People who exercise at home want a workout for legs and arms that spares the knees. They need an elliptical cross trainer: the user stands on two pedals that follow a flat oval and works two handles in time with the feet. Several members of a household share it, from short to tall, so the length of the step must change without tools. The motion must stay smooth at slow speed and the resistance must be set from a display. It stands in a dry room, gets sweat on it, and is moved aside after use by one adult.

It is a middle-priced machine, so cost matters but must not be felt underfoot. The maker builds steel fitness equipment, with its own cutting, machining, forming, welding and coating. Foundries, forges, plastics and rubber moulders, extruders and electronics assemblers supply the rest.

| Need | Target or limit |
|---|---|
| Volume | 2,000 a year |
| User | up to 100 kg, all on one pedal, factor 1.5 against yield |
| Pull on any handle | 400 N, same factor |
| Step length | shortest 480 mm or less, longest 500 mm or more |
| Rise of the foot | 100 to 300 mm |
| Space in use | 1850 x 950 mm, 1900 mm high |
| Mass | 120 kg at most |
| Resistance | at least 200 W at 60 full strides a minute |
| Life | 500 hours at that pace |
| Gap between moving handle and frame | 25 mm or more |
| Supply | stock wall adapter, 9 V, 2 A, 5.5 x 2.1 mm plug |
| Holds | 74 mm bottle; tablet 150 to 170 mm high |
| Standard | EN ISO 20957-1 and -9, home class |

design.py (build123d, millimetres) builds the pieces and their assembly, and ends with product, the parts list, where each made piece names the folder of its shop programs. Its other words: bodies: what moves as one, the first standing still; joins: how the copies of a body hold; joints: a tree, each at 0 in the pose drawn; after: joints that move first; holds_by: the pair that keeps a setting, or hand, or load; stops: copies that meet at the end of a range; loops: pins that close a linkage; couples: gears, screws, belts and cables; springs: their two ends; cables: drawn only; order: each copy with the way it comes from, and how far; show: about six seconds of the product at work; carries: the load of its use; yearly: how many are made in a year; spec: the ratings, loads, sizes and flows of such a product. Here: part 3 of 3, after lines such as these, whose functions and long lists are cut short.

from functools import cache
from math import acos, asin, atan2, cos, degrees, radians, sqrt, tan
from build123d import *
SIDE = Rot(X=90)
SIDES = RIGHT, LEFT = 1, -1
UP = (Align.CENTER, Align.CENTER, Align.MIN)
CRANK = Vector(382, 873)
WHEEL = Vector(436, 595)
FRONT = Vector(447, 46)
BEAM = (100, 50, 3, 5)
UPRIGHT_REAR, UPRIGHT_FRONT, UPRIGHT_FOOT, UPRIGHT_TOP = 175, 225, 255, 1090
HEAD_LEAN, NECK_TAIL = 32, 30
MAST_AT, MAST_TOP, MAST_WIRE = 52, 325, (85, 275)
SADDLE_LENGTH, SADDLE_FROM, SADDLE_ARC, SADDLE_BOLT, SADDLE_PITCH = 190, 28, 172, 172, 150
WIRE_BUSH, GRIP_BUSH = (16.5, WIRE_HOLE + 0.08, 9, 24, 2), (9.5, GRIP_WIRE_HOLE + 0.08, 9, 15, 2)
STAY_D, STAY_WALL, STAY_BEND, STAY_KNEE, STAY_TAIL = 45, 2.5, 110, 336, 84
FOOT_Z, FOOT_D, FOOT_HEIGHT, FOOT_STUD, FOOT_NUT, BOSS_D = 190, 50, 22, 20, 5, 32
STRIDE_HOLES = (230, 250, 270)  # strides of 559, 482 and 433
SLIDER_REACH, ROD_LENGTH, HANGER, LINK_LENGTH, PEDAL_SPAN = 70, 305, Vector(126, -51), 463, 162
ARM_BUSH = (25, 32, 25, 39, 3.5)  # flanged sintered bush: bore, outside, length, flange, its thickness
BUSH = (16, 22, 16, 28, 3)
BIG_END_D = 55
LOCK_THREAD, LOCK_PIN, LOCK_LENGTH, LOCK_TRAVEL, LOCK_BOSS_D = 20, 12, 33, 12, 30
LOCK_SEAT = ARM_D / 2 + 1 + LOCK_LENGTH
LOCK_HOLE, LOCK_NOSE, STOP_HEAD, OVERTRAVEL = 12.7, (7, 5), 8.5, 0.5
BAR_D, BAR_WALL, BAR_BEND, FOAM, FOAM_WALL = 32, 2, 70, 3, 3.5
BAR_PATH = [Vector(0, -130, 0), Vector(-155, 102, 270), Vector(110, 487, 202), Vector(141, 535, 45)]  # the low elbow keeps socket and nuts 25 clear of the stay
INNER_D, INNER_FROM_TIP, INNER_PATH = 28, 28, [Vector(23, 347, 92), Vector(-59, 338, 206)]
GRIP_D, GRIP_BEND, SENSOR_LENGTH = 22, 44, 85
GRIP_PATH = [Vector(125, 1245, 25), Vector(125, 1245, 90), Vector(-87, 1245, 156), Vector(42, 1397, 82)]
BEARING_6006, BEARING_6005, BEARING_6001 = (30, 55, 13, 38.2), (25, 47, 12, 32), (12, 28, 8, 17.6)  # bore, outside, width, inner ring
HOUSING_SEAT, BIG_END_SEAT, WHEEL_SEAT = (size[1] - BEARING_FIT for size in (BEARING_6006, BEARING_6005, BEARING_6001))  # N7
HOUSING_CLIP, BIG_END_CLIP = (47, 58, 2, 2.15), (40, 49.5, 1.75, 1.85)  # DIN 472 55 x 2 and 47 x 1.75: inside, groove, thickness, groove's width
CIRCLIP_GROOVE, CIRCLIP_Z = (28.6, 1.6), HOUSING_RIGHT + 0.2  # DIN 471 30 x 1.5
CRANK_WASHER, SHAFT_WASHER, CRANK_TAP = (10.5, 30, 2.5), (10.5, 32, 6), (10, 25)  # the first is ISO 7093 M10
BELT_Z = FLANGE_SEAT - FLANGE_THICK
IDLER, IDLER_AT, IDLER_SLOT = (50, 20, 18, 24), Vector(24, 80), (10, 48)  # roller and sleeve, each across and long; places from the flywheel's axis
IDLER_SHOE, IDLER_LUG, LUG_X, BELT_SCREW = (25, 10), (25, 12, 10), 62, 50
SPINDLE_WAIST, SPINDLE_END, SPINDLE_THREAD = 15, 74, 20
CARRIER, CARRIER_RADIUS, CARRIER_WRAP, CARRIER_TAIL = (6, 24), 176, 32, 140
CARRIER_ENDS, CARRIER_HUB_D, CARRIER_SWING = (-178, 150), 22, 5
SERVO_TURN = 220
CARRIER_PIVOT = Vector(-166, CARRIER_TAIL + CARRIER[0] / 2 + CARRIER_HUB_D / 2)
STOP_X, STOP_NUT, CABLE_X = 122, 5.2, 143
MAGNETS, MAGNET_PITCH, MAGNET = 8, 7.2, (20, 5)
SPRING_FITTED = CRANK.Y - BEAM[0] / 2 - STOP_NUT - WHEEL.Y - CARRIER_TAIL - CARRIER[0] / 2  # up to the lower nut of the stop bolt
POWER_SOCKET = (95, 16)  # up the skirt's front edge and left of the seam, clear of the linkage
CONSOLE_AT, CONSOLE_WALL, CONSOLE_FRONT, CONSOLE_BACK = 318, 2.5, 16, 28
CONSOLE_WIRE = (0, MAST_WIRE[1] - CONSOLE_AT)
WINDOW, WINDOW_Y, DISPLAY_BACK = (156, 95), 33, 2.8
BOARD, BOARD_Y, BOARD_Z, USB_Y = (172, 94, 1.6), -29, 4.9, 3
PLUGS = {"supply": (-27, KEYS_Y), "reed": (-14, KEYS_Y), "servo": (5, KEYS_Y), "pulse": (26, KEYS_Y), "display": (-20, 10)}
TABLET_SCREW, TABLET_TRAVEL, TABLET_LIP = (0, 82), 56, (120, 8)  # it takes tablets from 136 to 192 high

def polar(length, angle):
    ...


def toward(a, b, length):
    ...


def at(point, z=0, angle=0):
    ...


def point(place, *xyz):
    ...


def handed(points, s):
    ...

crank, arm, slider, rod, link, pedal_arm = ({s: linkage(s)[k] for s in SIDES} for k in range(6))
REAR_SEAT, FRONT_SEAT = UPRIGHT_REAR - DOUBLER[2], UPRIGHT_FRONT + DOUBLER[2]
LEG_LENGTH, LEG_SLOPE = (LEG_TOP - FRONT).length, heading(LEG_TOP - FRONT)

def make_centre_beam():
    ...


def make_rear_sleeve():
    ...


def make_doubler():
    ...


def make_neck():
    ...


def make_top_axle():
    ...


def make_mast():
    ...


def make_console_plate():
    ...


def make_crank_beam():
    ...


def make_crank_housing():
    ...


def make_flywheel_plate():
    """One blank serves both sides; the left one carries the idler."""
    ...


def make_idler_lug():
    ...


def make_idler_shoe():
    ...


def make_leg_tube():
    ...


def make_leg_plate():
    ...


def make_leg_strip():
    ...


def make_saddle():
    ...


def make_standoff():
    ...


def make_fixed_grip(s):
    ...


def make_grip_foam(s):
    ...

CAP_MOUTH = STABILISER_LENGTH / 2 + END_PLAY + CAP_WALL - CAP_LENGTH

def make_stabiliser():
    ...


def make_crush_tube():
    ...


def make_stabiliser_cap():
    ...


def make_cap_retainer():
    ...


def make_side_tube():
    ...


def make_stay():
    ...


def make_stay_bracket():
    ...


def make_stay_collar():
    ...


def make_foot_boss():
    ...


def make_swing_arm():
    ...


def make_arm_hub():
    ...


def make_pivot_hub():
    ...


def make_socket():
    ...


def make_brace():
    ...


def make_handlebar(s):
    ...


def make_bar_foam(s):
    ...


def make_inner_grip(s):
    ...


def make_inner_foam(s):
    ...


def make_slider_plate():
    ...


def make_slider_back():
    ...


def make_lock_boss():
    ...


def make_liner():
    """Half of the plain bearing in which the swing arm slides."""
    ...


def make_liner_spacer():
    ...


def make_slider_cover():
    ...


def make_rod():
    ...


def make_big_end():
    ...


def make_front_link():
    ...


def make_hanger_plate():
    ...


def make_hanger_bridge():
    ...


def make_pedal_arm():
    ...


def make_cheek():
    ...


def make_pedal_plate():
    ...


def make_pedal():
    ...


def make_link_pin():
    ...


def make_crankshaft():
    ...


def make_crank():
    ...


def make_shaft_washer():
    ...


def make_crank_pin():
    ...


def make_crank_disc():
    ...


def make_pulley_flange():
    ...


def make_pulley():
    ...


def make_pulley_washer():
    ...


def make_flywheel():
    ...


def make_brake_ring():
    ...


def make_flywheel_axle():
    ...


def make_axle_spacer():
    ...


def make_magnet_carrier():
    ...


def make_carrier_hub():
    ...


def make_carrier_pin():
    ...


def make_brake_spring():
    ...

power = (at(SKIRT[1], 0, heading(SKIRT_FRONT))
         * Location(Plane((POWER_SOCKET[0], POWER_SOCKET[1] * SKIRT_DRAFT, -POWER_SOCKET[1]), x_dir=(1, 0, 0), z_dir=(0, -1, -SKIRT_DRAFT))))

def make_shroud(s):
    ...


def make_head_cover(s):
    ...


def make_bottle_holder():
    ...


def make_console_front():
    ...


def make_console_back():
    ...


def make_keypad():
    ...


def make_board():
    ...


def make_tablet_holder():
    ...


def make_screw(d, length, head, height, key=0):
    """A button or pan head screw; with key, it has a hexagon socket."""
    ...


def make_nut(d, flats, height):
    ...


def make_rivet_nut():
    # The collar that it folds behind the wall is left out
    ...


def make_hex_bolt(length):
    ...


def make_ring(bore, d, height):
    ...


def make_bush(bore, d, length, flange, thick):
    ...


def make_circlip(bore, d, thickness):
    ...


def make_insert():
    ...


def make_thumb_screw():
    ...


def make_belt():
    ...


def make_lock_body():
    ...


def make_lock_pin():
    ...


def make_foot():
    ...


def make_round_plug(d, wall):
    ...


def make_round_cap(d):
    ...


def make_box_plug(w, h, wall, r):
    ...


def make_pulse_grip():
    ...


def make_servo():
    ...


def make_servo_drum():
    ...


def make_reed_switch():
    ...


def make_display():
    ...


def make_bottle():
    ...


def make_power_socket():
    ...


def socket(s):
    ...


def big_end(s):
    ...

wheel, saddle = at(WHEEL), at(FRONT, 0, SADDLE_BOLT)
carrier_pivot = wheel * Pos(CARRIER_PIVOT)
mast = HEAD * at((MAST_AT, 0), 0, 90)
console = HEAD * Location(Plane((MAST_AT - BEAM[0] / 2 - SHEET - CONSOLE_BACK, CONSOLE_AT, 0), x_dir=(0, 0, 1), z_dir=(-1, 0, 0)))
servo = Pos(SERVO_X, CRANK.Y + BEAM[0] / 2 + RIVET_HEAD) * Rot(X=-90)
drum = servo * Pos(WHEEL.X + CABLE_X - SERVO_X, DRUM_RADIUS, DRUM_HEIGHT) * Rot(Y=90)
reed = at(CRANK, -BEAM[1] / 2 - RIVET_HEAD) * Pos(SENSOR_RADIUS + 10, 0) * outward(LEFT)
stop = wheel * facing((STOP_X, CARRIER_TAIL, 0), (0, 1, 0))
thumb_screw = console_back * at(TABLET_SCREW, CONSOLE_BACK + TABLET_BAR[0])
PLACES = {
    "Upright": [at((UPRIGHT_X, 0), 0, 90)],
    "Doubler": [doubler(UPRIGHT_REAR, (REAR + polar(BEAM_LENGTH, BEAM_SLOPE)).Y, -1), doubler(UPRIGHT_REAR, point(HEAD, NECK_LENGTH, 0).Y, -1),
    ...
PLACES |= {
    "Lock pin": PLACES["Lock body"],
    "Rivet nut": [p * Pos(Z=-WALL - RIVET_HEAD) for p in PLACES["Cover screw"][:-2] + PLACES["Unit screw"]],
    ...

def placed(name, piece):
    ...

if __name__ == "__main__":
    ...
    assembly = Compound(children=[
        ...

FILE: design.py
        *placed("Doubler", make_doubler()),  # Doubler
        *placed("Centre beam", make_centre_beam()),  # Centre beam
        *placed("Rear sleeve", make_rear_sleeve()),  # Rear sleeve
        *placed("Neck", make_neck()),  # Neck
        *placed("Top axle", make_top_axle()),  # Top axle
        *placed("Mast", make_mast()),  # Mast

        *placed("Console plate", make_console_plate()),  # Console plate
        *placed("Crank beam", make_crank_beam()),  # Crank beam
        *placed("Crank housing", make_crank_housing()),  # Crank housing
        *placed("Flywheel plate", make_flywheel_plate()),  # Flywheel plate
        *placed("Idler lug", make_idler_lug()),  # Idler lug
        *placed("Idler shoe", make_idler_shoe()),  # Idler shoe
        *placed("Leg tube", make_leg_tube()),  # Leg tube
        *placed("Leg plate", make_leg_plate()),  # Leg plate
        *placed("Leg strip", make_leg_strip()),  # Leg strip
        *placed("Saddle", make_saddle()),  # Saddle
        *placed("Standoff", make_standoff()),  # Standoff
        *placed("Fixed grip right", make_fixed_grip(RIGHT)),  # Fixed grip right
        *placed("Fixed grip left", make_fixed_grip(LEFT)),  # Fixed grip left
        *placed("Grip foam right", make_grip_foam(RIGHT)),  # Grip foam right
        *placed("Grip foam left", make_grip_foam(LEFT)),  # Grip foam left
        *placed("Stabiliser", make_stabiliser()),  # Stabiliser
        *placed("Crush tube", make_crush_tube()),  # Crush tube
        *placed("Stabiliser cap", make_stabiliser_cap()),  # Stabiliser cap
        *placed("Cap retainer", make_cap_retainer()),  # Cap retainer
        *placed("Side tube", make_side_tube()),  # Side tube
        *placed("Stay", make_stay()),  # Stay
        *placed("Stay bracket", make_stay_bracket()),  # Stay bracket
        *placed("Stay collar", make_stay_collar()),  # Stay collar
        *placed("Foot boss", make_foot_boss()),  # Foot boss
        *placed("Swing arm", make_swing_arm()),  # Swing arm
        *placed("Arm hub", make_arm_hub()),  # Arm hub
        *placed("Socket", make_socket()),  # Socket
        *placed("Brace", make_brace()),  # Brace
        *placed("Handlebar right", make_handlebar(RIGHT)),  # Handlebar right
        *placed("Handlebar left", make_handlebar(LEFT)),  # Handlebar left
        *placed("Bar foam right", make_bar_foam(RIGHT)),  # Bar foam right
        *placed("Bar foam left", make_bar_foam(LEFT)),  # Bar foam left
        *placed("Inner grip right", make_inner_grip(RIGHT)),  # Inner grip right
        *placed("Inner grip left", make_inner_grip(LEFT)),  # Inner grip left
        *placed("Inner foam right", make_inner_foam(RIGHT)),  # Inner foam right
        *placed("Inner foam left", make_inner_foam(LEFT)),  # Inner foam left
        *placed("Slider plate", make_slider_plate()),  # Slider plate
        *placed("Slider back", make_slider_back()),  # Slider back
        *placed("Lock boss", make_lock_boss()),  # Lock boss
        *placed("Liner", make_liner()),  # Liner
        *placed("Liner spacer", make_liner_spacer()),  # Liner spacer
        *placed("Slider cover", make_slider_cover()),  # Slider cover
        *placed("Rod", make_rod()),  # Rod

        *placed("Big end", make_big_end()),  # Big end
        *placed("Hanger plate", make_hanger_plate()),  # Hanger plate
        *placed("Hanger bridge", make_hanger_bridge()),  # Hanger bridge
        *placed("Front link", make_front_link()),  # Front link
        *placed("Pedal arm", make_pedal_arm()),  # Pedal arm
        *placed("Cheek", make_cheek()),  # Cheek
        *placed("Pedal plate", make_pedal_plate()),  # Pedal plate
        *placed("Pedal", make_pedal()),  # Pedal
        *placed("Pivot hub", make_pivot_hub()),  # Pivot hub
        *placed("Link pin", make_link_pin()),  # Link pin
        *placed("Crankshaft", make_crankshaft()),  # Crankshaft
        *placed("Pulley flange", make_pulley_flange()),  # Pulley flange
        *placed("Pulley", make_pulley()),  # Pulley
        *placed("Pulley washer", make_pulley_washer()),  # Pulley washer
        *placed("Crank", make_crank()),  # Crank
        *placed("Shaft washer", make_shaft_washer()),  # Shaft washer
        *placed("Crank pin", make_crank_pin()),  # Crank pin
        *placed("Crank disc", make_crank_disc()),  # Crank disc
        *placed("Flywheel", make_flywheel()),  # Flywheel
        *placed("Brake ring", make_brake_ring()),  # Brake ring
        *placed("Flywheel axle", make_flywheel_axle()),  # Flywheel axle
        *placed("Axle spacer", make_axle_spacer()),  # Axle spacer
        *placed("Magnet carrier", make_magnet_carrier()),  # Magnet carrier
        *placed("Carrier hub", make_carrier_hub()),  # Carrier hub
        *placed("Carrier pin", make_carrier_pin()),  # Carrier pin
        *placed("Brake spring", make_brake_spring()),  # Brake spring
        *placed("Shroud right", make_shroud(RIGHT)),  # Shroud right
        *placed("Shroud left", make_shroud(LEFT)),  # Shroud left
        *placed("Head cover right", make_head_cover(RIGHT)),  # Head cover right
        *placed("Head cover left", make_head_cover(LEFT)),  # Head cover left
        *placed("Bottle holder", make_bottle_holder()),  # Bottle holder
        *placed("Console front", make_console_front()),  # Console front
        *placed("Console back", make_console_back()),  # Console back
        *placed("Keypad", make_keypad()),  # Keypad
        *placed("Board", make_board()),  # Board
        *placed("Tablet holder", make_tablet_holder()),  # Tablet holder
        *placed("Mast plug", make_box_plug(*BEAM)),  # Mast plug
        *placed("Cable bush", make_bush(*WIRE_BUSH)),  # Cable bush
        *placed("Grip bush", make_bush(*GRIP_BUSH)),  # Grip bush
        *placed("Stay cap", make_round_cap(STAY_D)),  # Stay cap
        *placed("Bar plug", make_round_plug(BAR_D, BAR_WALL)),  # Bar plug
        *placed("Crank cap", make_round_plug(BIG_END_D, (BIG_END_D - BIG_END_SEAT) / 2)),  # Crank cap
        *placed("Inner plug", make_round_plug(INNER_D, BAR_WALL)),  # Inner plug
        *placed("Pulse grip", make_pulse_grip()),  # Pulse grip
        *placed("Pulse screw", make_screw(2.9, 6.5, 5.5, 2.4)),  # Pulse screw
        *placed("Cap screw", make_screw(3.5, 13, 6.6, 2.9)),  # Cap screw
        *placed("Pulse contact", make_ring(28, 30, 10)),  # Pulse contact
        *placed("Levelling foot", make_foot()),  # Levelling foot
        *placed("Foot nut", make_nut(10, 16, FOOT_NUT)),  # Foot nut
        *placed("Stabiliser bolt", make_screw(8, 90, 14, 4.4, 5)),  # Stabiliser bolt
        *placed("Stabiliser nut", make_nut(8, 13, 9.2)),  # Stabiliser nut
        *placed("Sleeve bolt", make_screw(8, 70, 14, 4.4, 5)),  # Sleeve bolt
        *placed("Sleeve nut", make_nut(8, 13, 9.2)),  # Sleeve nut
        *placed("Stay screw, thread lock", make_screw(8, 30, 14, 4.4, 5)),  # Stay screw, thread lock
        *placed("Handlebar bolt", make_screw(8, 50, 14, 4.4, 5)),  # Handlebar bolt
        *placed("Handlebar nut", make_nut(8, 13, 9.2)),  # Handlebar nut
        *placed("Arm bush", make_bush(*ARM_BUSH)),  # Arm bush
        *placed("Pivot bush", make_bush(*BUSH)),  # Pivot bush
        *placed("Pin washer", make_ring(10.5, 20, 2)),  # Pin washer
        *placed("Pin screw, thread lock", make_screw(10, 20, 17.5, 5.5, 6)),  # Pin screw, thread lock
        *placed("Slider stop", make_screw(5, 45, STOP_HEAD, 5, 4)),  # Slider stop
        *placed("Slider stop nut", make_nut(5, 8, 6.2)),  # Slider stop nut
        *placed("Lock body", make_lock_body()),  # Lock body
        *placed("Lock pin", make_lock_pin()),  # Lock pin
        *placed("Liner bolt", make_screw(6, 65, 10.5, 3.3, 4)),  # Liner bolt
        *placed("Liner nut", make_nut(6, 10, 7)),  # Liner nut
        *placed("Pedal screw", make_screw(4.2, 16, 8, 3.5)),  # Pedal screw
        *placed("Crank bearing outer", make_ring(BEARING_6006[3] + 0.2, *BEARING_6006[1:3])),  # Crank bearing outer
        *placed("Crank bearing inner", make_ring(BEARING_6006[0], BEARING_6006[3], BEARING_6006[2])),  # Crank bearing inner
        *placed("Circlip", make_circlip(CIRCLIP_GROOVE[0], 35.6, 1.5)),  # Circlip
        *placed("Housing circlip", make_circlip(*HOUSING_CLIP[:3])),  # Housing circlip
        *placed("Big end circlip", make_circlip(*BIG_END_CLIP[:3])),  # Big end circlip
        *placed("Big end bearing outer", make_ring(BEARING_6005[3] + 0.2, *BEARING_6005[1:3])),  # Big end bearing outer
        *placed("Big end bearing inner", make_ring(BEARING_6005[0], BEARING_6005[3], BEARING_6005[2])),  # Big end bearing inner
        *placed("Pinch bolt", make_screw(10, 50, 16, 10, 8)),  # Pinch bolt
        *placed("Pulley screw, thread lock", make_screw(6, 16, 10.5, 3.3, 4)),  # Pulley screw, thread lock
        *placed("Sensor magnet", Cylinder(5, 3, align=UP)),  # Sensor magnet
        *placed("Disc screw, nylon patch", make_screw(5, 12, 9.5, 2.75, 3)),  # Disc screw, nylon patch
        *placed("Crank washer", make_ring(*CRANK_WASHER)),  # Crank washer
        *placed("Crank screw, thread lock", make_screw(10, 20, 17.5, 5.5, 6)),  # Crank screw, thread lock
        *placed("Belt", make_belt()),  # Belt
        *placed("Idler outer", make_ring(IDLER[2] + 0.2, *IDLER[:2])),  # Idler outer
        *placed("Idler inner", make_ring(10.1, *IDLER[2:])),  # Idler inner
        *placed("Idler bolt", make_screw(10, 50, 17.5, 5.5, 6)),  # Idler bolt
        *placed("Idler nut", make_nut(10, 16, 11.4)),  # Idler nut
        *placed("Belt screw, nylon patch", make_hex_bolt(BELT_SCREW)),  # Belt screw, nylon patch
        *placed("Flywheel bearing outer", make_ring(BEARING_6001[3] + 0.2, *BEARING_6001[1:3])),  # Flywheel bearing outer
        *placed("Flywheel bearing inner", make_ring(BEARING_6001[0], BEARING_6001[3], BEARING_6001[2])),  # Flywheel bearing inner
        *placed("Axle washer", make_ring(13, 24, 2.5)),  # Axle washer
        *placed("Axle nut", make_nut(12, 18, 14.4)),  # Axle nut
        *placed("Brake magnet", Cylinder(MAGNET[0] / 2, MAGNET[1], align=UP)),  # Brake magnet
        *placed("Stop bolt", make_hex_bolt(110)),  # Stop bolt
        *placed("Stop nut", make_nut(6, 10, STOP_NUT)),  # Stop nut
        *placed("Servo", make_servo()),  # Servo
        *placed("Servo drum", make_servo_drum()),  # Servo drum
        *placed("Reed switch", make_reed_switch()),  # Reed switch
        *placed("Rivet nut", make_rivet_nut()),  # Rivet nut
        *placed("Unit screw", make_screw(4, 16, 8, 3.1)),  # Unit screw
        *placed("Cover screw", make_screw(4, 16, 8, 3.1)),  # Cover screw
        *placed("Slider screw", make_screw(4, 8, 7.6, 2.2, 2.5)),  # Slider screw
        *placed("Shroud screw", make_screw(4.2, 16, 8, 3.5)),  # Shroud screw
        *placed("Power socket", make_power_socket()),  # Power socket
        *placed("Socket nut", make_nut(8, 13, 4)),  # Socket nut
        *placed("Holder screw", make_screw(4, 12, 8, 3.1)),  # Holder screw
        *placed("Bottle", make_bottle()),  # Bottle
        *placed("Display", make_display()),  # Display
        *placed("Board screw", make_screw(2.9, 8, 5.5, 2.4)),  # Board screw
        *placed("Case screw", make_screw(2.9, 9.5, 5.5, 2.4)),  # Case screw
        *placed("Console screw", make_screw(4.2, 16, 8, 3.5)),  # Console screw
        *placed("Tablet insert", make_insert()),  # Tablet insert
        *placed("Thumb screw", make_thumb_screw()),  # Thumb screw
    ])


def every(*names):
    return [f"{name}-{k + 1}" for name in names for k in range(len(PLACES[name]))]


def on(s, name, *numbers):
    """The copies of a piece on one side: all, or those with these numbers on that side."""
    if name not in PLACES:
        return [f"{name} {'right' if s == RIGHT else 'left'}-1"]
    mine = every(name)[s == LEFT::2]
    return [mine[k - 1] for k in numbers] if numbers else mine


def of(s, *names):
    return [copy for name in names for copy in on(s, name)]


def join(how, host, copies):
    return [[copy, host[0], how] for copy in copies]


def put(copies, way=(0, 0, 1), travel=100):
    """One step for each copy, which comes in from that way, in its own coordinates."""
    places = [(copy, SIDE * PLACES[copy.rpartition("-")[0]][int(copy.rpartition("-")[2]) - 1]) for copy in copies]
    return [{"put": [copy], "from": point(place, *way) - place.position, "travel": travel} for copy, place in places]


def put_group(name, steps, way, travel):
    return [{"group": name, "steps": steps}, {"put": ["@" + name], "from": world(way), "travel": travel}]


def world(place, *xyz):
    return point(SIDE * place, *xyz) if xyz else point(SIDE, place)


def hinge(name, parent, child, place, **more):
    return {"name": name, "type": "hinge", "on": parent, "moves": child, "at": world(place, 0, 0, 0), "axis": [0, 1, 0], **more}


def made(material, finish, *names, **more):
    return {name: {"folder": name.lower().replace(" ", "_"), "material": material, "finish": finish, **more} for name in names}


def bought(item, *names, **more):
    return {name: {"bought": item, **more} for name in names}


def thread(d, pitch, start, end, male=True):
    return [{"male": male, "d": d, "pitch": pitch, "from": [0, 0, start], "to": [0, 0, end]}]


NAME = {RIGHT: "right", LEFT: "left"}
BLACK, SILVER, PLASTIC, ZINC = "#242426 paint", "#d4d6d9 paint", "#2a2a2c plastic", "zinc steel"
STEEL, S355 = "mild steel S235", "structural steel S355"
IN = (0, 0, -1)
MAGNET_PULL = 110  # newtons on the iron rim at the smallest gap
POP_PIN = "gym pop pin M20x1.5, steel barrel, hardened pin 12 with tapered nose, 6 kN across the pin, travel 12, spring 15 to 40 N"
STRIDE_RANGE = STRIDE_HOLES[-1] - STRIDE_HOLES[0]


def stride(travel):
    return {f"{name} stride": travel for name in NAME.values()}


def hub(s, k):
    """A pivot hub with its two bushes: 1 foot of the swing arm, 2 wrist of the rod, 3 and 4 ends of the front link."""
    return on(s, "Pivot hub", k) + on(s, "Pivot bush", 2 * k - 1, 2 * k)


def pin(s, k):
    return on(s, "Link pin", k) + on(s, "Pin washer", 2 * k - 1, 2 * k) + on(s, "Pin screw, thread lock", 2 * k - 1, 2 * k)


def side_bodies(s):
    return {
        f"{NAME[s]} arm": of(s, "Swing arm", "Arm hub", "Arm bush", "Socket", "Brace", "Slider stop", "Slider stop nut", "Handlebar", "Bar foam", "Inner grip",
                             "Inner foam", "Bar plug", "Inner plug", "Handlebar bolt", "Handlebar nut") + hub(s, 1),
        f"{NAME[s]} slider": of(s, "Slider plate", "Slider back", "Lock boss", "Lock body", "Liner", "Liner spacer", "Liner bolt", "Liner nut",
                                "Slider cover", "Slider screw") + pin(s, 2),
        f"{NAME[s]} lock": on(s, "Lock pin"),
        f"{NAME[s]} rod": of(s, "Rod", "Hanger plate", "Hanger bridge", "Big end", "Big end circlip", "Big end bearing outer", "Crank cap") + hub(s, 2) + pin(s, 3),
        f"{NAME[s]} link": on(s, "Front link") + hub(s, 3) + hub(s, 4),
        f"{NAME[s]} pedal": of(s, "Pedal arm", "Cheek", "Pedal plate", "Pedal", "Pedal screw") + pin(s, 1) + pin(s, 4),
        f"{NAME[s]} roller": on(s, "Stabiliser cap"),
    }


def side_joins(s):
    welds = [("Stay", ["Stay collar", "Stay bracket"]), ("Side tube", ["Stay bracket", "Foot boss"]), ("Swing arm", ["Arm hub", "Socket", "Brace"]),
             ("Socket", ["Brace"]), ("Handlebar", ["Inner grip"]), ("Slider back", ["Slider plate"]), ("Rod", ["Hanger bridge", "Big end"]),
             ("Hanger bridge", ["Hanger plate"]), ("Pedal arm", ["Cheek", "Pedal plate"]), ("Crank", ["Crank pin"])]
    # Sintered bushes are sold oversize, plugs with ribs and caps undersize; all are drawn at or near their seats' sizes
    presses = [("Arm hub", ["Arm bush"]), ("Handlebar", ["Bar foam", "Bar plug"]), ("Inner grip", ["Inner foam", "Inner plug"]),
               ("Fixed grip", ["Grip foam"]), ("Stay", ["Stay cap"]), ("Crank", ["Crank pin"]), ("Big end", ["Big end bearing outer", "Crank cap"])]
    return ([j for host, names in welds for j in join("weld", on(s, host), of(s, *names))]
            + [j for host, names in presses for j in join("press", on(s, host), of(s, *names))]
            + [j for k, tube in enumerate(("Swing arm", "Rod", "Front link", "Front link"), 1)
               for j in join("weld", on(s, tube), hub(s, k)[:1]) + join("press", hub(s, k), hub(s, k)[1:])]
            + join("weld", on(s, "Slider plate", 1 if s == RIGHT else 2), on(s, "Lock boss"))
            + join("snap", on(s, "Big end"), on(s, "Big end circlip")) + join("clamp", every("Crankshaft"), on(s, "Crank")))


def side_joints(s):
    n = NAME[s]
    return [
        hinge(f"{n} swing", "frame", f"{n} arm", arm[s]),
        # Each side is set with the machine at rest, wherever the crank stands; the pin holds it at the three holes only
        {"name": f"{n} stride", "type": "slide", "on": f"{n} arm", "moves": f"{n} slider", "at": world(slider[s], 0, 0, 0),
         "axis": world(arm[s], 0, -1, 0) - world(arm[s], 0, 0, 0), "range": [-OVERTRAVEL, STRIDE_RANGE + OVERTRAVEL],
         "after": {f"{n} lock pin": LOCK_TRAVEL, f"{NAME[-s]} stride": 0, "crank": 0}, "holds_by": of(s, "Lock pin", "Swing arm")},
        # The hand on the knob carries the slider; the pop pin's own spring, which is inside it and not drawn, drives it into the next hole
        {"name": f"{n} lock pin", "type": "slide", "on": f"{n} slider", "moves": f"{n} lock", "at": world(slider[s], 0, 0, s * LOCK_SEAT),
         "axis": [0, -s, 0], "range": [0, LOCK_TRAVEL]},
        hinge(f"{n} big end", "crank", f"{n} rod", big_end(s)),
        hinge(f"{n} hanger", f"{n} rod", f"{n} link", link[s]),
        hinge(f"{n} ankle", f"{n} arm", f"{n} pedal", pedal_arm[s]),
        hinge(f"{n} roller", "frame", f"{n} roller", at(FRONT, s * CAP_MOUTH)),
    ]


def side_loops(s):
    n = NAME[s]
    return [{"between": [f"{n} rod", f"{n} slider"], "at": world(rod[s], 0, 0, 0), "axis": [0, 1, 0]},
            {"between": [f"{n} link", f"{n} pedal"], "at": world(link[s], LINK_LENGTH, 0, 0), "axis": [0, 1, 0]}]


def crank_order(s):
    return (put_group(f"{NAME[s]} crank", put(of(s, "Crank", "Crank pin")), (0, 0, s), 60)
            + put(on(s, "Shaft washer") + on(s, "Crank screw, thread lock", 1) + on(s, "Pinch bolt"), travel=55))


def side_order(s):
    n, out = NAME[s], (0, 0, s)
    pinned = lambda k: put(pin(s, k)[1:], travel=25)
    bushed = lambda *hubs: put([copy for k in hubs for copy in hub(s, k)[1:] + pin(s, k)[:1]], travel=55)
    foam = lambda sleeve, tube: [{"put": on(s, sleeve), "along": on(s, tube)[0]}]
    flat = lambda name: put(on(s, name, 1)) + put(on(s, name, 2), IN)
    swing_arm = (put(on(s, "Swing arm")) + put(on(s, "Arm hub"), (0, 1, 0)) + put(hub(s, 1)[:1], (0, -1, 0)) + put(on(s, "Socket"), (1, 0, 0))
                 + put(on(s, "Brace")) + put(of(s, "Arm bush", "Slider stop", "Slider stop nut"), travel=50) + bushed(1) + put(of(s, "Liner", "Liner spacer"), travel=55))
    bracket = put(on(s, "Slider back")) + flat("Slider plate") + put(on(s, "Lock boss"))
    swing_arm += put_group(f"{n} slider", bracket, point(arm[s], -1, 0) - point(arm[s], 0, 0), 150)
    swing_arm += put(of(s, "Liner bolt", "Liner nut"), travel=70) + put(on(s, "Slider cover"), travel=120) + put(on(s, "Slider screw"))
    swing_arm += [{"put": of(s, "Lock body", "Lock pin"), "from": world(out), "travel": 60}]
    rod_steps = (put(on(s, "Rod")) + put(hub(s, 2)[:1], (-1, 0, 0)) + put(on(s, "Big end"), (1, 0, 0)) + put(on(s, "Hanger bridge")) + flat("Hanger plate")
                 + bushed(2) + put(on(s, "Big end circlip", 2)) + bearing("Big end bearing", 1 if s == RIGHT else 2) + put(on(s, "Big end circlip", 1)))
    link_steps = put(on(s, "Front link")) + put(hub(s, 3)[:1], (-1, 0, 0)) + put(hub(s, 4)[:1], (1, 0, 0)) + bushed(3, 4)
    pedal_steps = put(on(s, "Pedal arm")) + flat("Cheek") + put(of(s, "Pedal plate", "Pedal", "Pedal screw"))
    linkage_steps = (swing_arm + put_group(f"{n} rod", rod_steps, (1, 0, 0), 100) + pinned(2)
                     + put_group(f"{n} link", link_steps, (0, -1, 0), 100) + pinned(3)
                     + put_group(f"{n} pedal", pedal_steps, (0, -1, 0), 150) + pinned(1) + pinned(4))
    side_frame = (put(on(s, "Side tube")) + put(on(s, "Foot boss"), (-1, 0, 0)) + put(on(s, "Stay bracket")) + [{**put(on(s, "Stay bracket"))[0], "put": on(s, "Stay")}]
                  + put(on(s, "Stay collar"), IN) + put(on(s, "Stay cap"), travel=20))
    bar = (put(on(s, "Handlebar")) + put(on(s, "Inner grip"), (1, 0, 0)) + foam("Bar foam", "Handlebar") + foam("Inner foam", "Inner grip")
           + put(of(s, "Bar plug", "Inner plug"), travel=30))
    return (put(of(s, "Crank disc", "Disc screw, nylon patch"), travel=130)
            + put_group(f"{n} linkage", linkage_steps, out, 250) + put(on(s, "Crank washer") + on(s, "Crank screw, thread lock", 2) + on(s, "Crank cap"))
            + put_group(f"{n} side frame", side_frame, out, 200) + put(of(s, "Stay screw, thread lock", "Sleeve bolt", "Sleeve nut"), travel=75)
            + put_group(f"{n} foot", put(of(s, "Levelling foot", "Foot nut")), (0, -1, 0), 40)
            + put_group(f"{n} handlebar", bar, point(socket(s), 1, 0) - point(socket(s), 0, 0), 120) + put(of(s, "Handlebar bolt", "Handlebar nut"), travel=55))


def lead(d, path, radius=5):
    """A sheathed electric lead on the frame."""
    run = FilletPolyline([Vector(p) for p in path], radius=radius).wire().order_edges()
    return {"d": d, "finish": "black plastic", "through": [["frame", world(e @ t), world(e % t)] for e, t in [(e, 0) for e in run] + [(run[-1], 1)]]}


def to_board(plug):
    """Up inside the mast and through the console's back."""
    return [point(mast, MAST_WIRE[1], 0), point(console, *CONSOLE_WIRE, -CONSOLE_BACK + 10), point(console, *PLUGS[plug], -12), point(console, *PLUGS[plug], BOARD_Z)]


def from_shroud(plug):
    return [(FRONT_SEAT + 5, UPRIGHT_TOP + 10), (REAR_SEAT, UPRIGHT_TOP + 10), point(mast, MAST_WIRE[0], -BEAM[0] / 2 - 15),
            point(mast, MAST_WIRE[0], 0), *to_board(plug)]


LEADS = [
    lead(3, [point(power, 0, 0, -13), point(power, 0, 0, -23), (345, 405, -POWER_SOCKET[1]), (FRONT_SEAT + 5, 420, 35), (FRONT_SEAT + 5, 1000, 35),
              *from_shroud("supply")], 3),
    lead(4, [point(servo, -31, 0, 20), point(servo, -60, 0, 20), *from_shroud("servo")], 3),
    lead(2.5, [point(reed, -10, -14, 1), point(reed, -10, -55, 1), (470, 935, 0), *from_shroud("reed")], 2),
    *(lead(2, [*handed(GRIP_PATH, s)[:0:-1], point(Location(), GRIP_PATH[0].X, GRIP_PATH[0].Y), *to_board("pulse")], [GRIP_BEND] * 2 + [3] * 4) for s in SIDES),
    lead(3, [point(console, PLUGS["display"][0], y, z)
             for y, z in ((30, CONSOLE_FRONT - CONSOLE_WALL - DISPLAY_BACK), (30, -10), (PLUGS["display"][1], -10), (PLUGS["display"][1], BOARD_Z))]),
]


def bearing(name, k):
    return [{**put([f"{name} outer-{k}"], travel=40)[0], "put": [f"{name} outer-{k}", f"{name} inner-{k}"]}]


def sideways(*names):
    return [step for name in names for s in SIDES for step in put(on(s, name), (0, 0, s), 150)]


FRAME_WELDS = {"Upright": ["Doubler", "Flywheel plate", "Leg tube", "Leg plate", "Standoff"], "Centre beam": ["Rear sleeve"],
               "Neck": ["Top axle", "Mast"], "Mast": ["Console plate", "Fixed grip right", "Fixed grip left"], "Crank beam": ["Crank housing"],
               "Leg tube": ["Saddle", "Leg plate"], "Leg strip": ["Leg plate"], "Saddle": ["Leg plate"], "Stabiliser": ["Crush tube"],
               "Magnet carrier": ["Carrier hub"]}
RIVETED = 4 * every("Upright") + every("Leg plate") + 6 * every("Crank beam")
ORDER = (

    put(every("Upright", "Doubler")) + put(every("Centre beam", "Neck"), (-1, 0, 0)) + put(every("Rear sleeve"), (0, -1, 0)) + put(every("Leg tube"), (-1, 0, 0))
    + put(every("Saddle"), tuple(polar(-1, LEG_SLOPE - SADDLE_FROM))) + sideways("Leg plate", "Flywheel plate") + put(every("Leg strip"), (0, -1, 0))
    + put_group("crank beam", put(every("Crank beam", "Crank housing")), (1, 0, 0), 100)  # the housing is bored before its beam goes into the frame
    + put(every("Mast"), (1, 0, 0)) + put(every("Idler lug", "Top axle", "Standoff", "Console plate"), travel=300) + sideways("Fixed grip")
    + [{"put": on(s, "Grip bush"), "path": [world((0, 0, -10 * s)), world(polar(200, 90 - HEAD_LEAN))]} for s in SIDES]
    + [{"put": on(s, "Grip foam"), "along": on(s, "Fixed grip")[0]} for s in SIDES]
    + [{**put(on(s, "Pulse grip"))[0], "put": of(s, "Pulse grip", "Pulse contact")} for s in SIDES]
    + put(every("Mast plug", "Cable bush", "Pulse screw", "Rivet nut"), travel=15)
    + put_group("stabiliser", put(every("Stabiliser")) + put(every("Crush tube"), (-1, 0, 0)), polar(1, SADDLE_FROM + SADDLE_ARC / 2 + 180), 80)
    + put(every("Stabiliser bolt", "Stabiliser nut", "Stabiliser cap", "Cap retainer", "Cap screw"))
    + put(every("Reed switch"), travel=30) + [{**put(every("Servo"))[0], "put": every("Servo", "Servo drum")}] + put(every("Unit screw"), travel=50)
    + put(every("Housing circlip"), IN, 30) + bearing("Crank bearing", 1) + bearing("Crank bearing", 2)
    + put_group("carrier", put(every("Magnet carrier")) + put(every("Carrier hub"), (0, 1, 0)) + put(every("Brake magnet"), travel=20)
                + put(every("Carrier pin"), travel=120), (0, -1, 0), 60)
    + put(every("Pin washer")[-2:] + every("Pin screw, thread lock")[-2:])
    + [{"put": [copy], "from": [1, 0, 0], "travel": 60} for copy in every("Brake spring", "Stop nut")] + put(every("Stop bolt"), travel=120)
    + put_group("crankshaft", put(every("Crankshaft", "Pulley flange", "Pulley", "Pulley washer", "Pulley screw, thread lock", "Sensor magnet")), (0, 0, LEFT), 160)
    + put(every("Circlip"), travel=30)
    + [{"group": "flywheel", "steps": put(every("Flywheel", "Brake ring", "Flywheel axle"), travel=150) + bearing("Flywheel bearing", 1) + bearing("Flywheel bearing", 2)
        + put(every("Axle spacer"))}, {"put": ["@flywheel"], "path": [[0, 0, -36], [400, 0, 0]]}]
    + [{"put": every("Belt"), "in_place": "wound"}]  # it is endless: it goes in round the flywheel's hub, and is then slipped over the pulley
    + put(every("Axle washer", "Axle nut")) + [{"put": copies, "from": [1, 0, 0], "travel": 200} for copies in (every("Idler outer", "Idler inner"), every("Idler nut"))]
    + put(every("Idler shoe"), (1, 0, 0)) + put(every("Idler bolt", "Belt screw, nylon patch"), travel=55) + crank_order(RIGHT) + crank_order(LEFT)
    + put(every("Shroud right")) + put_group("left shroud", put(every("Shroud left", "Power socket", "Socket nut"), travel=30), (0, 0, LEFT), 150)
    + sideways("Head cover") + put(every("Cover screw", "Shroud screw"))
    + put(every("Bottle holder"), (-1, 0, 0)) + put(every("Holder screw"), travel=30)
    + [{"group": "console", "steps": put(every("Console front")) + put(every("Display", "Keypad", "Board"), IN)
        + put(every("Board screw", "Console back", "Tablet insert", "Case screw")) + put(every("Tablet holder"), IN) + put(every("Thumb screw"))},
       {"put": ["@console"], "path": [world(polar(-5, -HEAD_LEAN)), world(polar(250, 90 - HEAD_LEAN))]}] + put(every("Console screw"), travel=30)
    + side_order(RIGHT) + side_order(LEFT) + [{"put": every("Bottle"), "path": [[-1.4, 0, 80], [-200, 0, 0]]}])

product = {
    "name": "Elliptical cross trainer",
    "yearly": 2000,
    "pieces": {
        **made(STEEL, BLACK, "Upright", "Centre beam", "Rear sleeve", "Neck", "Mast", "Console plate", "Crank beam", "Crank housing", "Flywheel plate",
               "Leg tube", "Leg plate", "Leg strip", "Saddle", "Standoff", "Stabiliser", "Crush tube", "Side tube", "Stay", "Stay bracket", "Stay collar",
               "Foot boss", "Slider plate", "Slider back", "Lock boss", "Rod", "Hanger plate", "Front link", "Cheek", "Pedal plate", "Pivot hub",
               "Doubler", "Idler lug", "Big end"),
        **made(STEEL, SILVER, "Arm hub", "Socket", "Brace"),
        **made(STEEL, ZINC, "Idler shoe", "Pulley washer", "Axle spacer", "Liner spacer", "Magnet carrier", "Carrier hub"),
        **made(S355, BLACK, "Top axle", "Crank", "Crank pin", "Hanger bridge", "Pedal arm", "Handlebar right", "Handlebar left",
               "Inner grip right", "Inner grip left"),
        **made(S355, SILVER, "Swing arm", "Fixed grip right", "Fixed grip left"),  # the grips are masked while the frame is coated black
        **made(S355, ZINC, "Pulley flange", "Shaft washer"),
        **made("alloy steel 42CrMo4", "blackened steel", "Crankshaft"),  # bar quenched and tempered as sold
        **made("steel C45", "blackened steel", "Link pin", "Carrier pin"),
        **made("steel C45", "blackened steel", "Flywheel axle",
               threads=[t for s in SIDES for t in thread(12, 1.75, s * (SPINDLE_END - SPINDLE_THREAD), s * SPINDLE_END)]),
        **made("cast iron", SILVER, "Flywheel"),
        **made("aluminium 1050-H14", "aluminium", "Brake ring"),
        **made("spring steel", "blackened steel", "Brake spring"),
        **made("aluminium 5052-H32", SILVER, "Tablet holder"),
        **made("ABS", PLASTIC, "Shroud right", "Shroud left", "Head cover right", "Head cover left", "Slider cover", "Crank disc", "Console front", "Console back"),
        **made("PP", PLASTIC, "Pedal", "Stabiliser cap", "Cap retainer", "Bottle holder"),
        **made("acetal (POM)", PLASTIC, "Liner"),
        **made("PA6-GF30", PLASTIC, "Pulley"),
        **made("silicone", "#55585c rubber", "Keypad"),
        # The foam is cut straight from extruded tube, and takes its bends as it is slid on
        **made("foam", "#202022 rubber", *(f"{piece} foam {side}" for piece in ("Grip", "Bar", "Inner") for side in NAME.values())),
        **made("FR4", "green", "Board"),
        **bought("ISO7380 M8x90", "Stabiliser bolt"), **bought("ISO7380 M8x70", "Sleeve bolt"), **bought("ISO7380 M8x50", "Handlebar bolt", finish="blackened steel"),
        **bought("ISO7380 M8x30", "Stay screw, thread lock"), **bought("ISO7380 M10x20", "Pin screw, thread lock", "Crank screw, thread lock"),
        **bought("ISO7089 M10", "Pin washer"), **bought("ISO4762 M10x50", "Pinch bolt"), **bought("ISO4017 M6x50", "Belt screw, nylon patch"),
        **bought("ISO7380 M10x50", "Idler bolt"), **bought("ISO7040 M10", "Idler nut"), **bought("INSERT M5x8", "Tablet insert"),
        **bought("knurled thumb screw M5 x 12, with collar, head 20 x 11.5", "Thumb screw", material="stainless steel 303", finish="stainless steel",
                 threads=thread(5, 0.8, 0, -12)),
        **bought("ISO7040 M8", "Stabiliser nut", "Sleeve nut", "Handlebar nut", finish="blackened steel"),
        **bought("ISO7380 M6x65", "Liner bolt"), **bought("ISO7040 M6", "Liner nut"), **bought("ISO7380 M6x16", "Pulley screw, thread lock"),
        **bought("ISO7380 M5x12", "Disc screw, nylon patch", finish="blackened steel"), **bought("ISO4762 M5x45", "Slider stop", finish="blackened steel"),
        **bought("ISO7040 M5", "Slider stop nut"), **bought("ISO7045 M4x16", "Unit screw", "Cover screw", finish="blackened steel"),
        **bought("ISO7380 M4x8", "Slider screw", finish="blackened steel"), **bought("ISO7045 M4x12", "Holder screw"),
        **bought("TAPPING 4.2x16", "Pedal screw", "Shroud screw", "Console screw", finish="blackened steel"),
        **bought("TAPPING 2.9x6.5", "Pulse screw"), **bought("TAPPING 2.9x8", "Board screw"), **bought("TAPPING 2.9x9.5", "Case screw"),
        **bought("TAPPING 3.5x13", "Cap screw", finish="blackened steel"),
        **bought("blind rivet nut M4, flat head, sheet 0.5-3, steel", "Rivet nut", material=ZINC, finish=ZINC, threads=thread(4, 0.7, -5.5, -10, False)),
        **bought("ISO4017 M6x110", "Stop bolt"), **bought("ISO4032 M6", "Stop nut"), **bought("ISO4035 M10", "Foot nut"),
        **bought("ISO7089 M12", "Axle washer"), **bought("ISO7040 M12", "Axle nut"), **bought("JACK 5.5x2.1", "Power socket"), **bought("ISO4035 M8x1", "Socket nut"),
        **bought("ball bearing 6006-2RS, 30 x 55 x 13", "Crank bearing outer", "Crank bearing inner", material="bearing steel 100Cr6", finish="steel"),
        **bought("BEARING 6001", "Flywheel bearing outer", "Flywheel bearing inner"), **bought("BEARING 6005", "Big end bearing outer", "Big end bearing inner"),
        **bought("flat belt idler 50 x 20 on a sealed ball bearing, bore 10", "Idler outer", "Idler inner", material="steel", finish=ZINC),
        **bought("MAGNET 20x5", "Brake magnet"), **bought("MAGNET 10x3", "Sensor magnet"),
        **bought("large or penny washer ISO7093 M10, 30 x 2.5, zinc steel", "Crank washer", material="mild steel", finish=ZINC),
        **bought("shaft circlip DIN 471 30 x 1.5, groove 28.6 x 1.6", "Circlip", material="spring steel", finish="blackened steel", flexible=True),
        **bought("bore circlip DIN 472 55 x 2, groove 58 x 2.15", "Housing circlip", material="spring steel", finish="blackened steel", flexible=True),
        **bought("bore circlip DIN 472 47 x 1.75, groove 49.5 x 1.85", "Big end circlip", material="spring steel", finish="blackened steel", flexible=True),
        **bought("flanged sintered bush 25 x 32 x 25, flange 39 x 3.5", "Arm bush", material="sintered bronze", finish="bronze"),
        **bought("flanged sintered bush 16 x 22 x 16, flange 28 x 3", "Pivot bush", material="sintered bronze", finish="bronze"),
        **bought(POP_PIN, "Lock body", material="steel", finish="blackened steel", threads=thread(LOCK_THREAD, 1.5, -1, -LOCK_LENGTH)),
        **bought(POP_PIN, "Lock pin", material="steel", finish="chrome", grams=75),
        **bought("levelling foot M10 x 20, rubber base 50, 150 kg", "Levelling foot", material="steel", finish=PLASTIC, grams=60,
                 threads=thread(10, 1.5, FOOT_HEIGHT, FOOT_HEIGHT + FOOT_STUD)),
        **{name: {"bought": f"tube end plug {size}", "material": "polyethylene", "finish": PLASTIC}
           for name, size in (("Mast plug", "100 x 50"), ("Bar plug", "dia. 32"), ("Inner plug", "dia. 28"))},
        **bought("ribbed tube insert dia. 55, for walls of 3 to 5", "Crank cap", material="polyethylene", finish=PLASTIC),
        **bought("tube end cap dia. 45", "Stay cap", material="polyethylene", finish=PLASTIC),
        **bought("cable grommet bush for a 20 mm hole", "Cable bush", material="nylon", finish=PLASTIC),
        **bought("cable grommet bush for a 12 mm hole", "Grip bush", material="nylon", finish=PLASTIC),
        **bought("hand pulse sensor for 22 mm tube", "Pulse grip", material="ABS", finish=PLASTIC),
        **bought("hand pulse sensor for 22 mm tube", "Pulse contact", material="stainless steel 304", finish="chrome"),
        **bought("ribbed belt 6 PJ 1143", "Belt", material="rubber", finish="black rubber"),
        **bought("brake servo, worm gear motor 6 V 2 W 1 Nm with 5 k potentiometer", "Servo", "Servo drum", material="ABS", finish="blue plastic"),
        **bought("reed switch, flange mount", "Reed switch", material="ABS", finish=PLASTIC),
        **bought("backlit LCD module 156 x 95, 5 V 0.4 W", "Display", material="glass", finish="#3f8cff plastic", grams=120),
        **bought("drinking bottle 600 ml", "Bottle", material="HDPE", finish="#55575a plastic", grams=60, prop=True),
    },
    "bodies": {
        "frame": every("Upright"),
        "crank": every("Crankshaft", "Crank bearing inner", "Circlip", "Pulley flange", "Pulley", "Pulley washer", "Pulley screw, thread lock", "Sensor magnet", "Crank",
                       "Pinch bolt", "Crank pin", "Crank disc", "Disc screw, nylon patch", "Shaft washer", "Crank washer", "Crank screw, thread lock",
                       "Big end bearing inner"),
        "idler": every("Idler outer"),
        "tablet holder": every("Tablet holder"),
        "thumb screw": every("Thumb screw"),
        "flywheel": every("Flywheel", "Brake ring", "Flywheel bearing outer"),
        "carrier": every("Magnet carrier", "Carrier hub", "Brake magnet"),
        "drum": every("Servo drum"),
        **side_bodies(RIGHT), **side_bodies(LEFT),
    },
    "joins": (  # all welds are MIG fillets
        [j for host, names in FRAME_WELDS.items() for j in join("weld", every(host), every(*names))] + side_joins(RIGHT) + side_joins(LEFT)
        + [[beam, doubler, "weld"] for beam, doubler in zip(every("Centre beam", "Neck", "Crank beam"), every("Doubler"))]
        + join("weld", on(LEFT, "Flywheel plate"), every("Idler lug"))
        # The cable bushes snap into their holes; their barbs are left out
        + [j for host, name in (("Mast", "Mast plug"), ("Mast", "Cable bush"), ("Mast", "Grip bush"), ("Crank housing", "Crank bearing outer"),
                                ("Crankshaft", "Pulley flange"), ("Flywheel", "Flywheel bearing outer"), ("Console back", "Tablet insert"))
           for j in join("press", every(host), every(name))]
        + [j for host, name in (("Magnet carrier", "Brake magnet"), ("Flywheel", "Brake ring"), ("Pulley", "Sensor magnet"), ("Console front", "Display"),
                                ("Crankshaft", "Crank bearing inner"))
           for j in join("glue", every(host), every(name))]
        + [[nut, host, "crimp"] for nut, host in zip(every("Rivet nut"), RIVETED)]
        + join("snap", every("Crankshaft"), every("Circlip")) + join("snap", every("Crank housing"), every("Housing circlip"))
        + join("rests", every("Bottle holder"), every("Bottle"))),
    "joints": [
        hinge("crank", "frame", "crank", at(CRANK), after=stride(0)),  # it turns at each of the three strides
        hinge("flywheel", "frame", "flywheel", wheel),
        hinge("idler", "frame", "idler", wheel * at(IDLER_AT, BELT_Z)),
        {"name": "tablet clamp", "type": "screw", "on": "frame", "moves": "thumb screw", "at": world(thumb_screw, 0, 0, 0),
         "axis": world(thumb_screw, 0, 0, 1) - world(thumb_screw, 0, 0, 0), "pitch": 0.8, "range": [0, 180]},
        {"name": "tablet", "type": "slide", "on": "frame", "moves": "tablet holder", "at": world(thumb_screw, 0, 0, 0), "axis": world(polar(1, 90 - HEAD_LEAN)),
         "range": [0, TABLET_TRAVEL], "after": {"tablet clamp": 180}, "holds_by": every("Thumb screw", "Tablet holder")},
        {**hinge("servo", "frame", "drum", drum, range=[0, SERVO_TURN], holds_by=every("Servo", "Servo drum")), "axis": [-1, 0, 0]},
        hinge("brake", "frame", "carrier", carrier_pivot, range=[-CARRIER_SWING, 0]),  # the open end is set by the servo's potentiometer, not by a stop
        *side_joints(RIGHT), *side_joints(LEFT),
    ],
    "loops": side_loops(RIGHT) + side_loops(LEFT),
    "couples": [{"follows": "flywheel", "drive": "crank", "between": every("Flywheel", "Pulley"), "belt": "Belt-1"},
                {"follows": "idler", "drive": "crank", "between": every("Idler outer", "Pulley"), "belt": "Belt-1", "crossed": True},
                {"follows": "brake", "drive": "servo", "cable": True, "ratio": -CARRIER_SWING / SERVO_TURN}],
    "stops": [{"joint": "brake", "at": 0, "between": every("Magnet carrier", "Stop bolt")},
              *({"joint": f"{NAME[s]} stride", "at": travel, "between": on(s, "Liner", 1 if s == RIGHT else 2) + on(s, "Slider stop", k)}
                for s in SIDES for k, travel in ((1, -OVERTRAVEL), (2, STRIDE_RANGE + OVERTRAVEL))),
              *({"joint": "tablet", "at": travel, "between": every("Tablet holder", "Thumb screw")} for travel in (0, TABLET_TRAVEL))],
    "springs": [{"copy": "Brake spring-1", "from": ["carrier", world(stop, 0, 0, CARRIER[0] / 2)], "to": ["frame", world(stop, 0, 0, CARRIER[0] / 2 + SPRING_FITTED)]}],
    "cables": [  # the brake cable winds on the drum and has a nipple under the carrier; nipple, cable ties, plugs and the 9 V adapter are left out
        {"d": 0.8, "finish": "steel", "through": [["drum", world(drum, 0, 0, 0), [0, -1, 0]], ["frame", world((WHEEL.X + CABLE_X, drum.position.Y - 12)), [0, 0, -1]],
                                                 ["carrier", world(wheel, CABLE_X, CARRIER_TAIL, 0), [0, 0, -1]]]},
        *LEADS,
    ],
    "order": ORDER,
    "show": [{"move": {"crank": 720, **stride(0)}, "seconds": 3, "steady": True},
             {"move": {"right lock pin": LOCK_TRAVEL, "left lock pin": LOCK_TRAVEL, **stride(0)}, "seconds": 0.3},
             {"move": {"servo": SERVO_TURN, **stride(STRIDE_RANGE)}, "seconds": 0.8},
             {"move": {"right lock pin": 0, "left lock pin": 0, **stride(STRIDE_RANGE)}, "seconds": 0.3},
             {"move": {"crank": 1080, **stride(STRIDE_RANGE)}, "seconds": 1.6, "steady": True}],
    "carries": [{"on": ["Pedal-1"], "newtons": 1000}],
    "spec": {"volts": 9, "watts": 18, "size": [None, None, 1680],
             "work": [{"drive": "servo", "by": "motor", "out": "brake", "travel": CARRIER_SWING, "newtons": MAGNET_PULL * -CARRIER_PIVOT.X, "rated": 1000}],
             "loads": [{"on": "Handlebar right-1", "newtons": 400, "way": [-1, 0, 0], "at": world(arm[RIGHT], *toward(BAR_PATH[2], BAR_PATH[1], 100))}]},
}
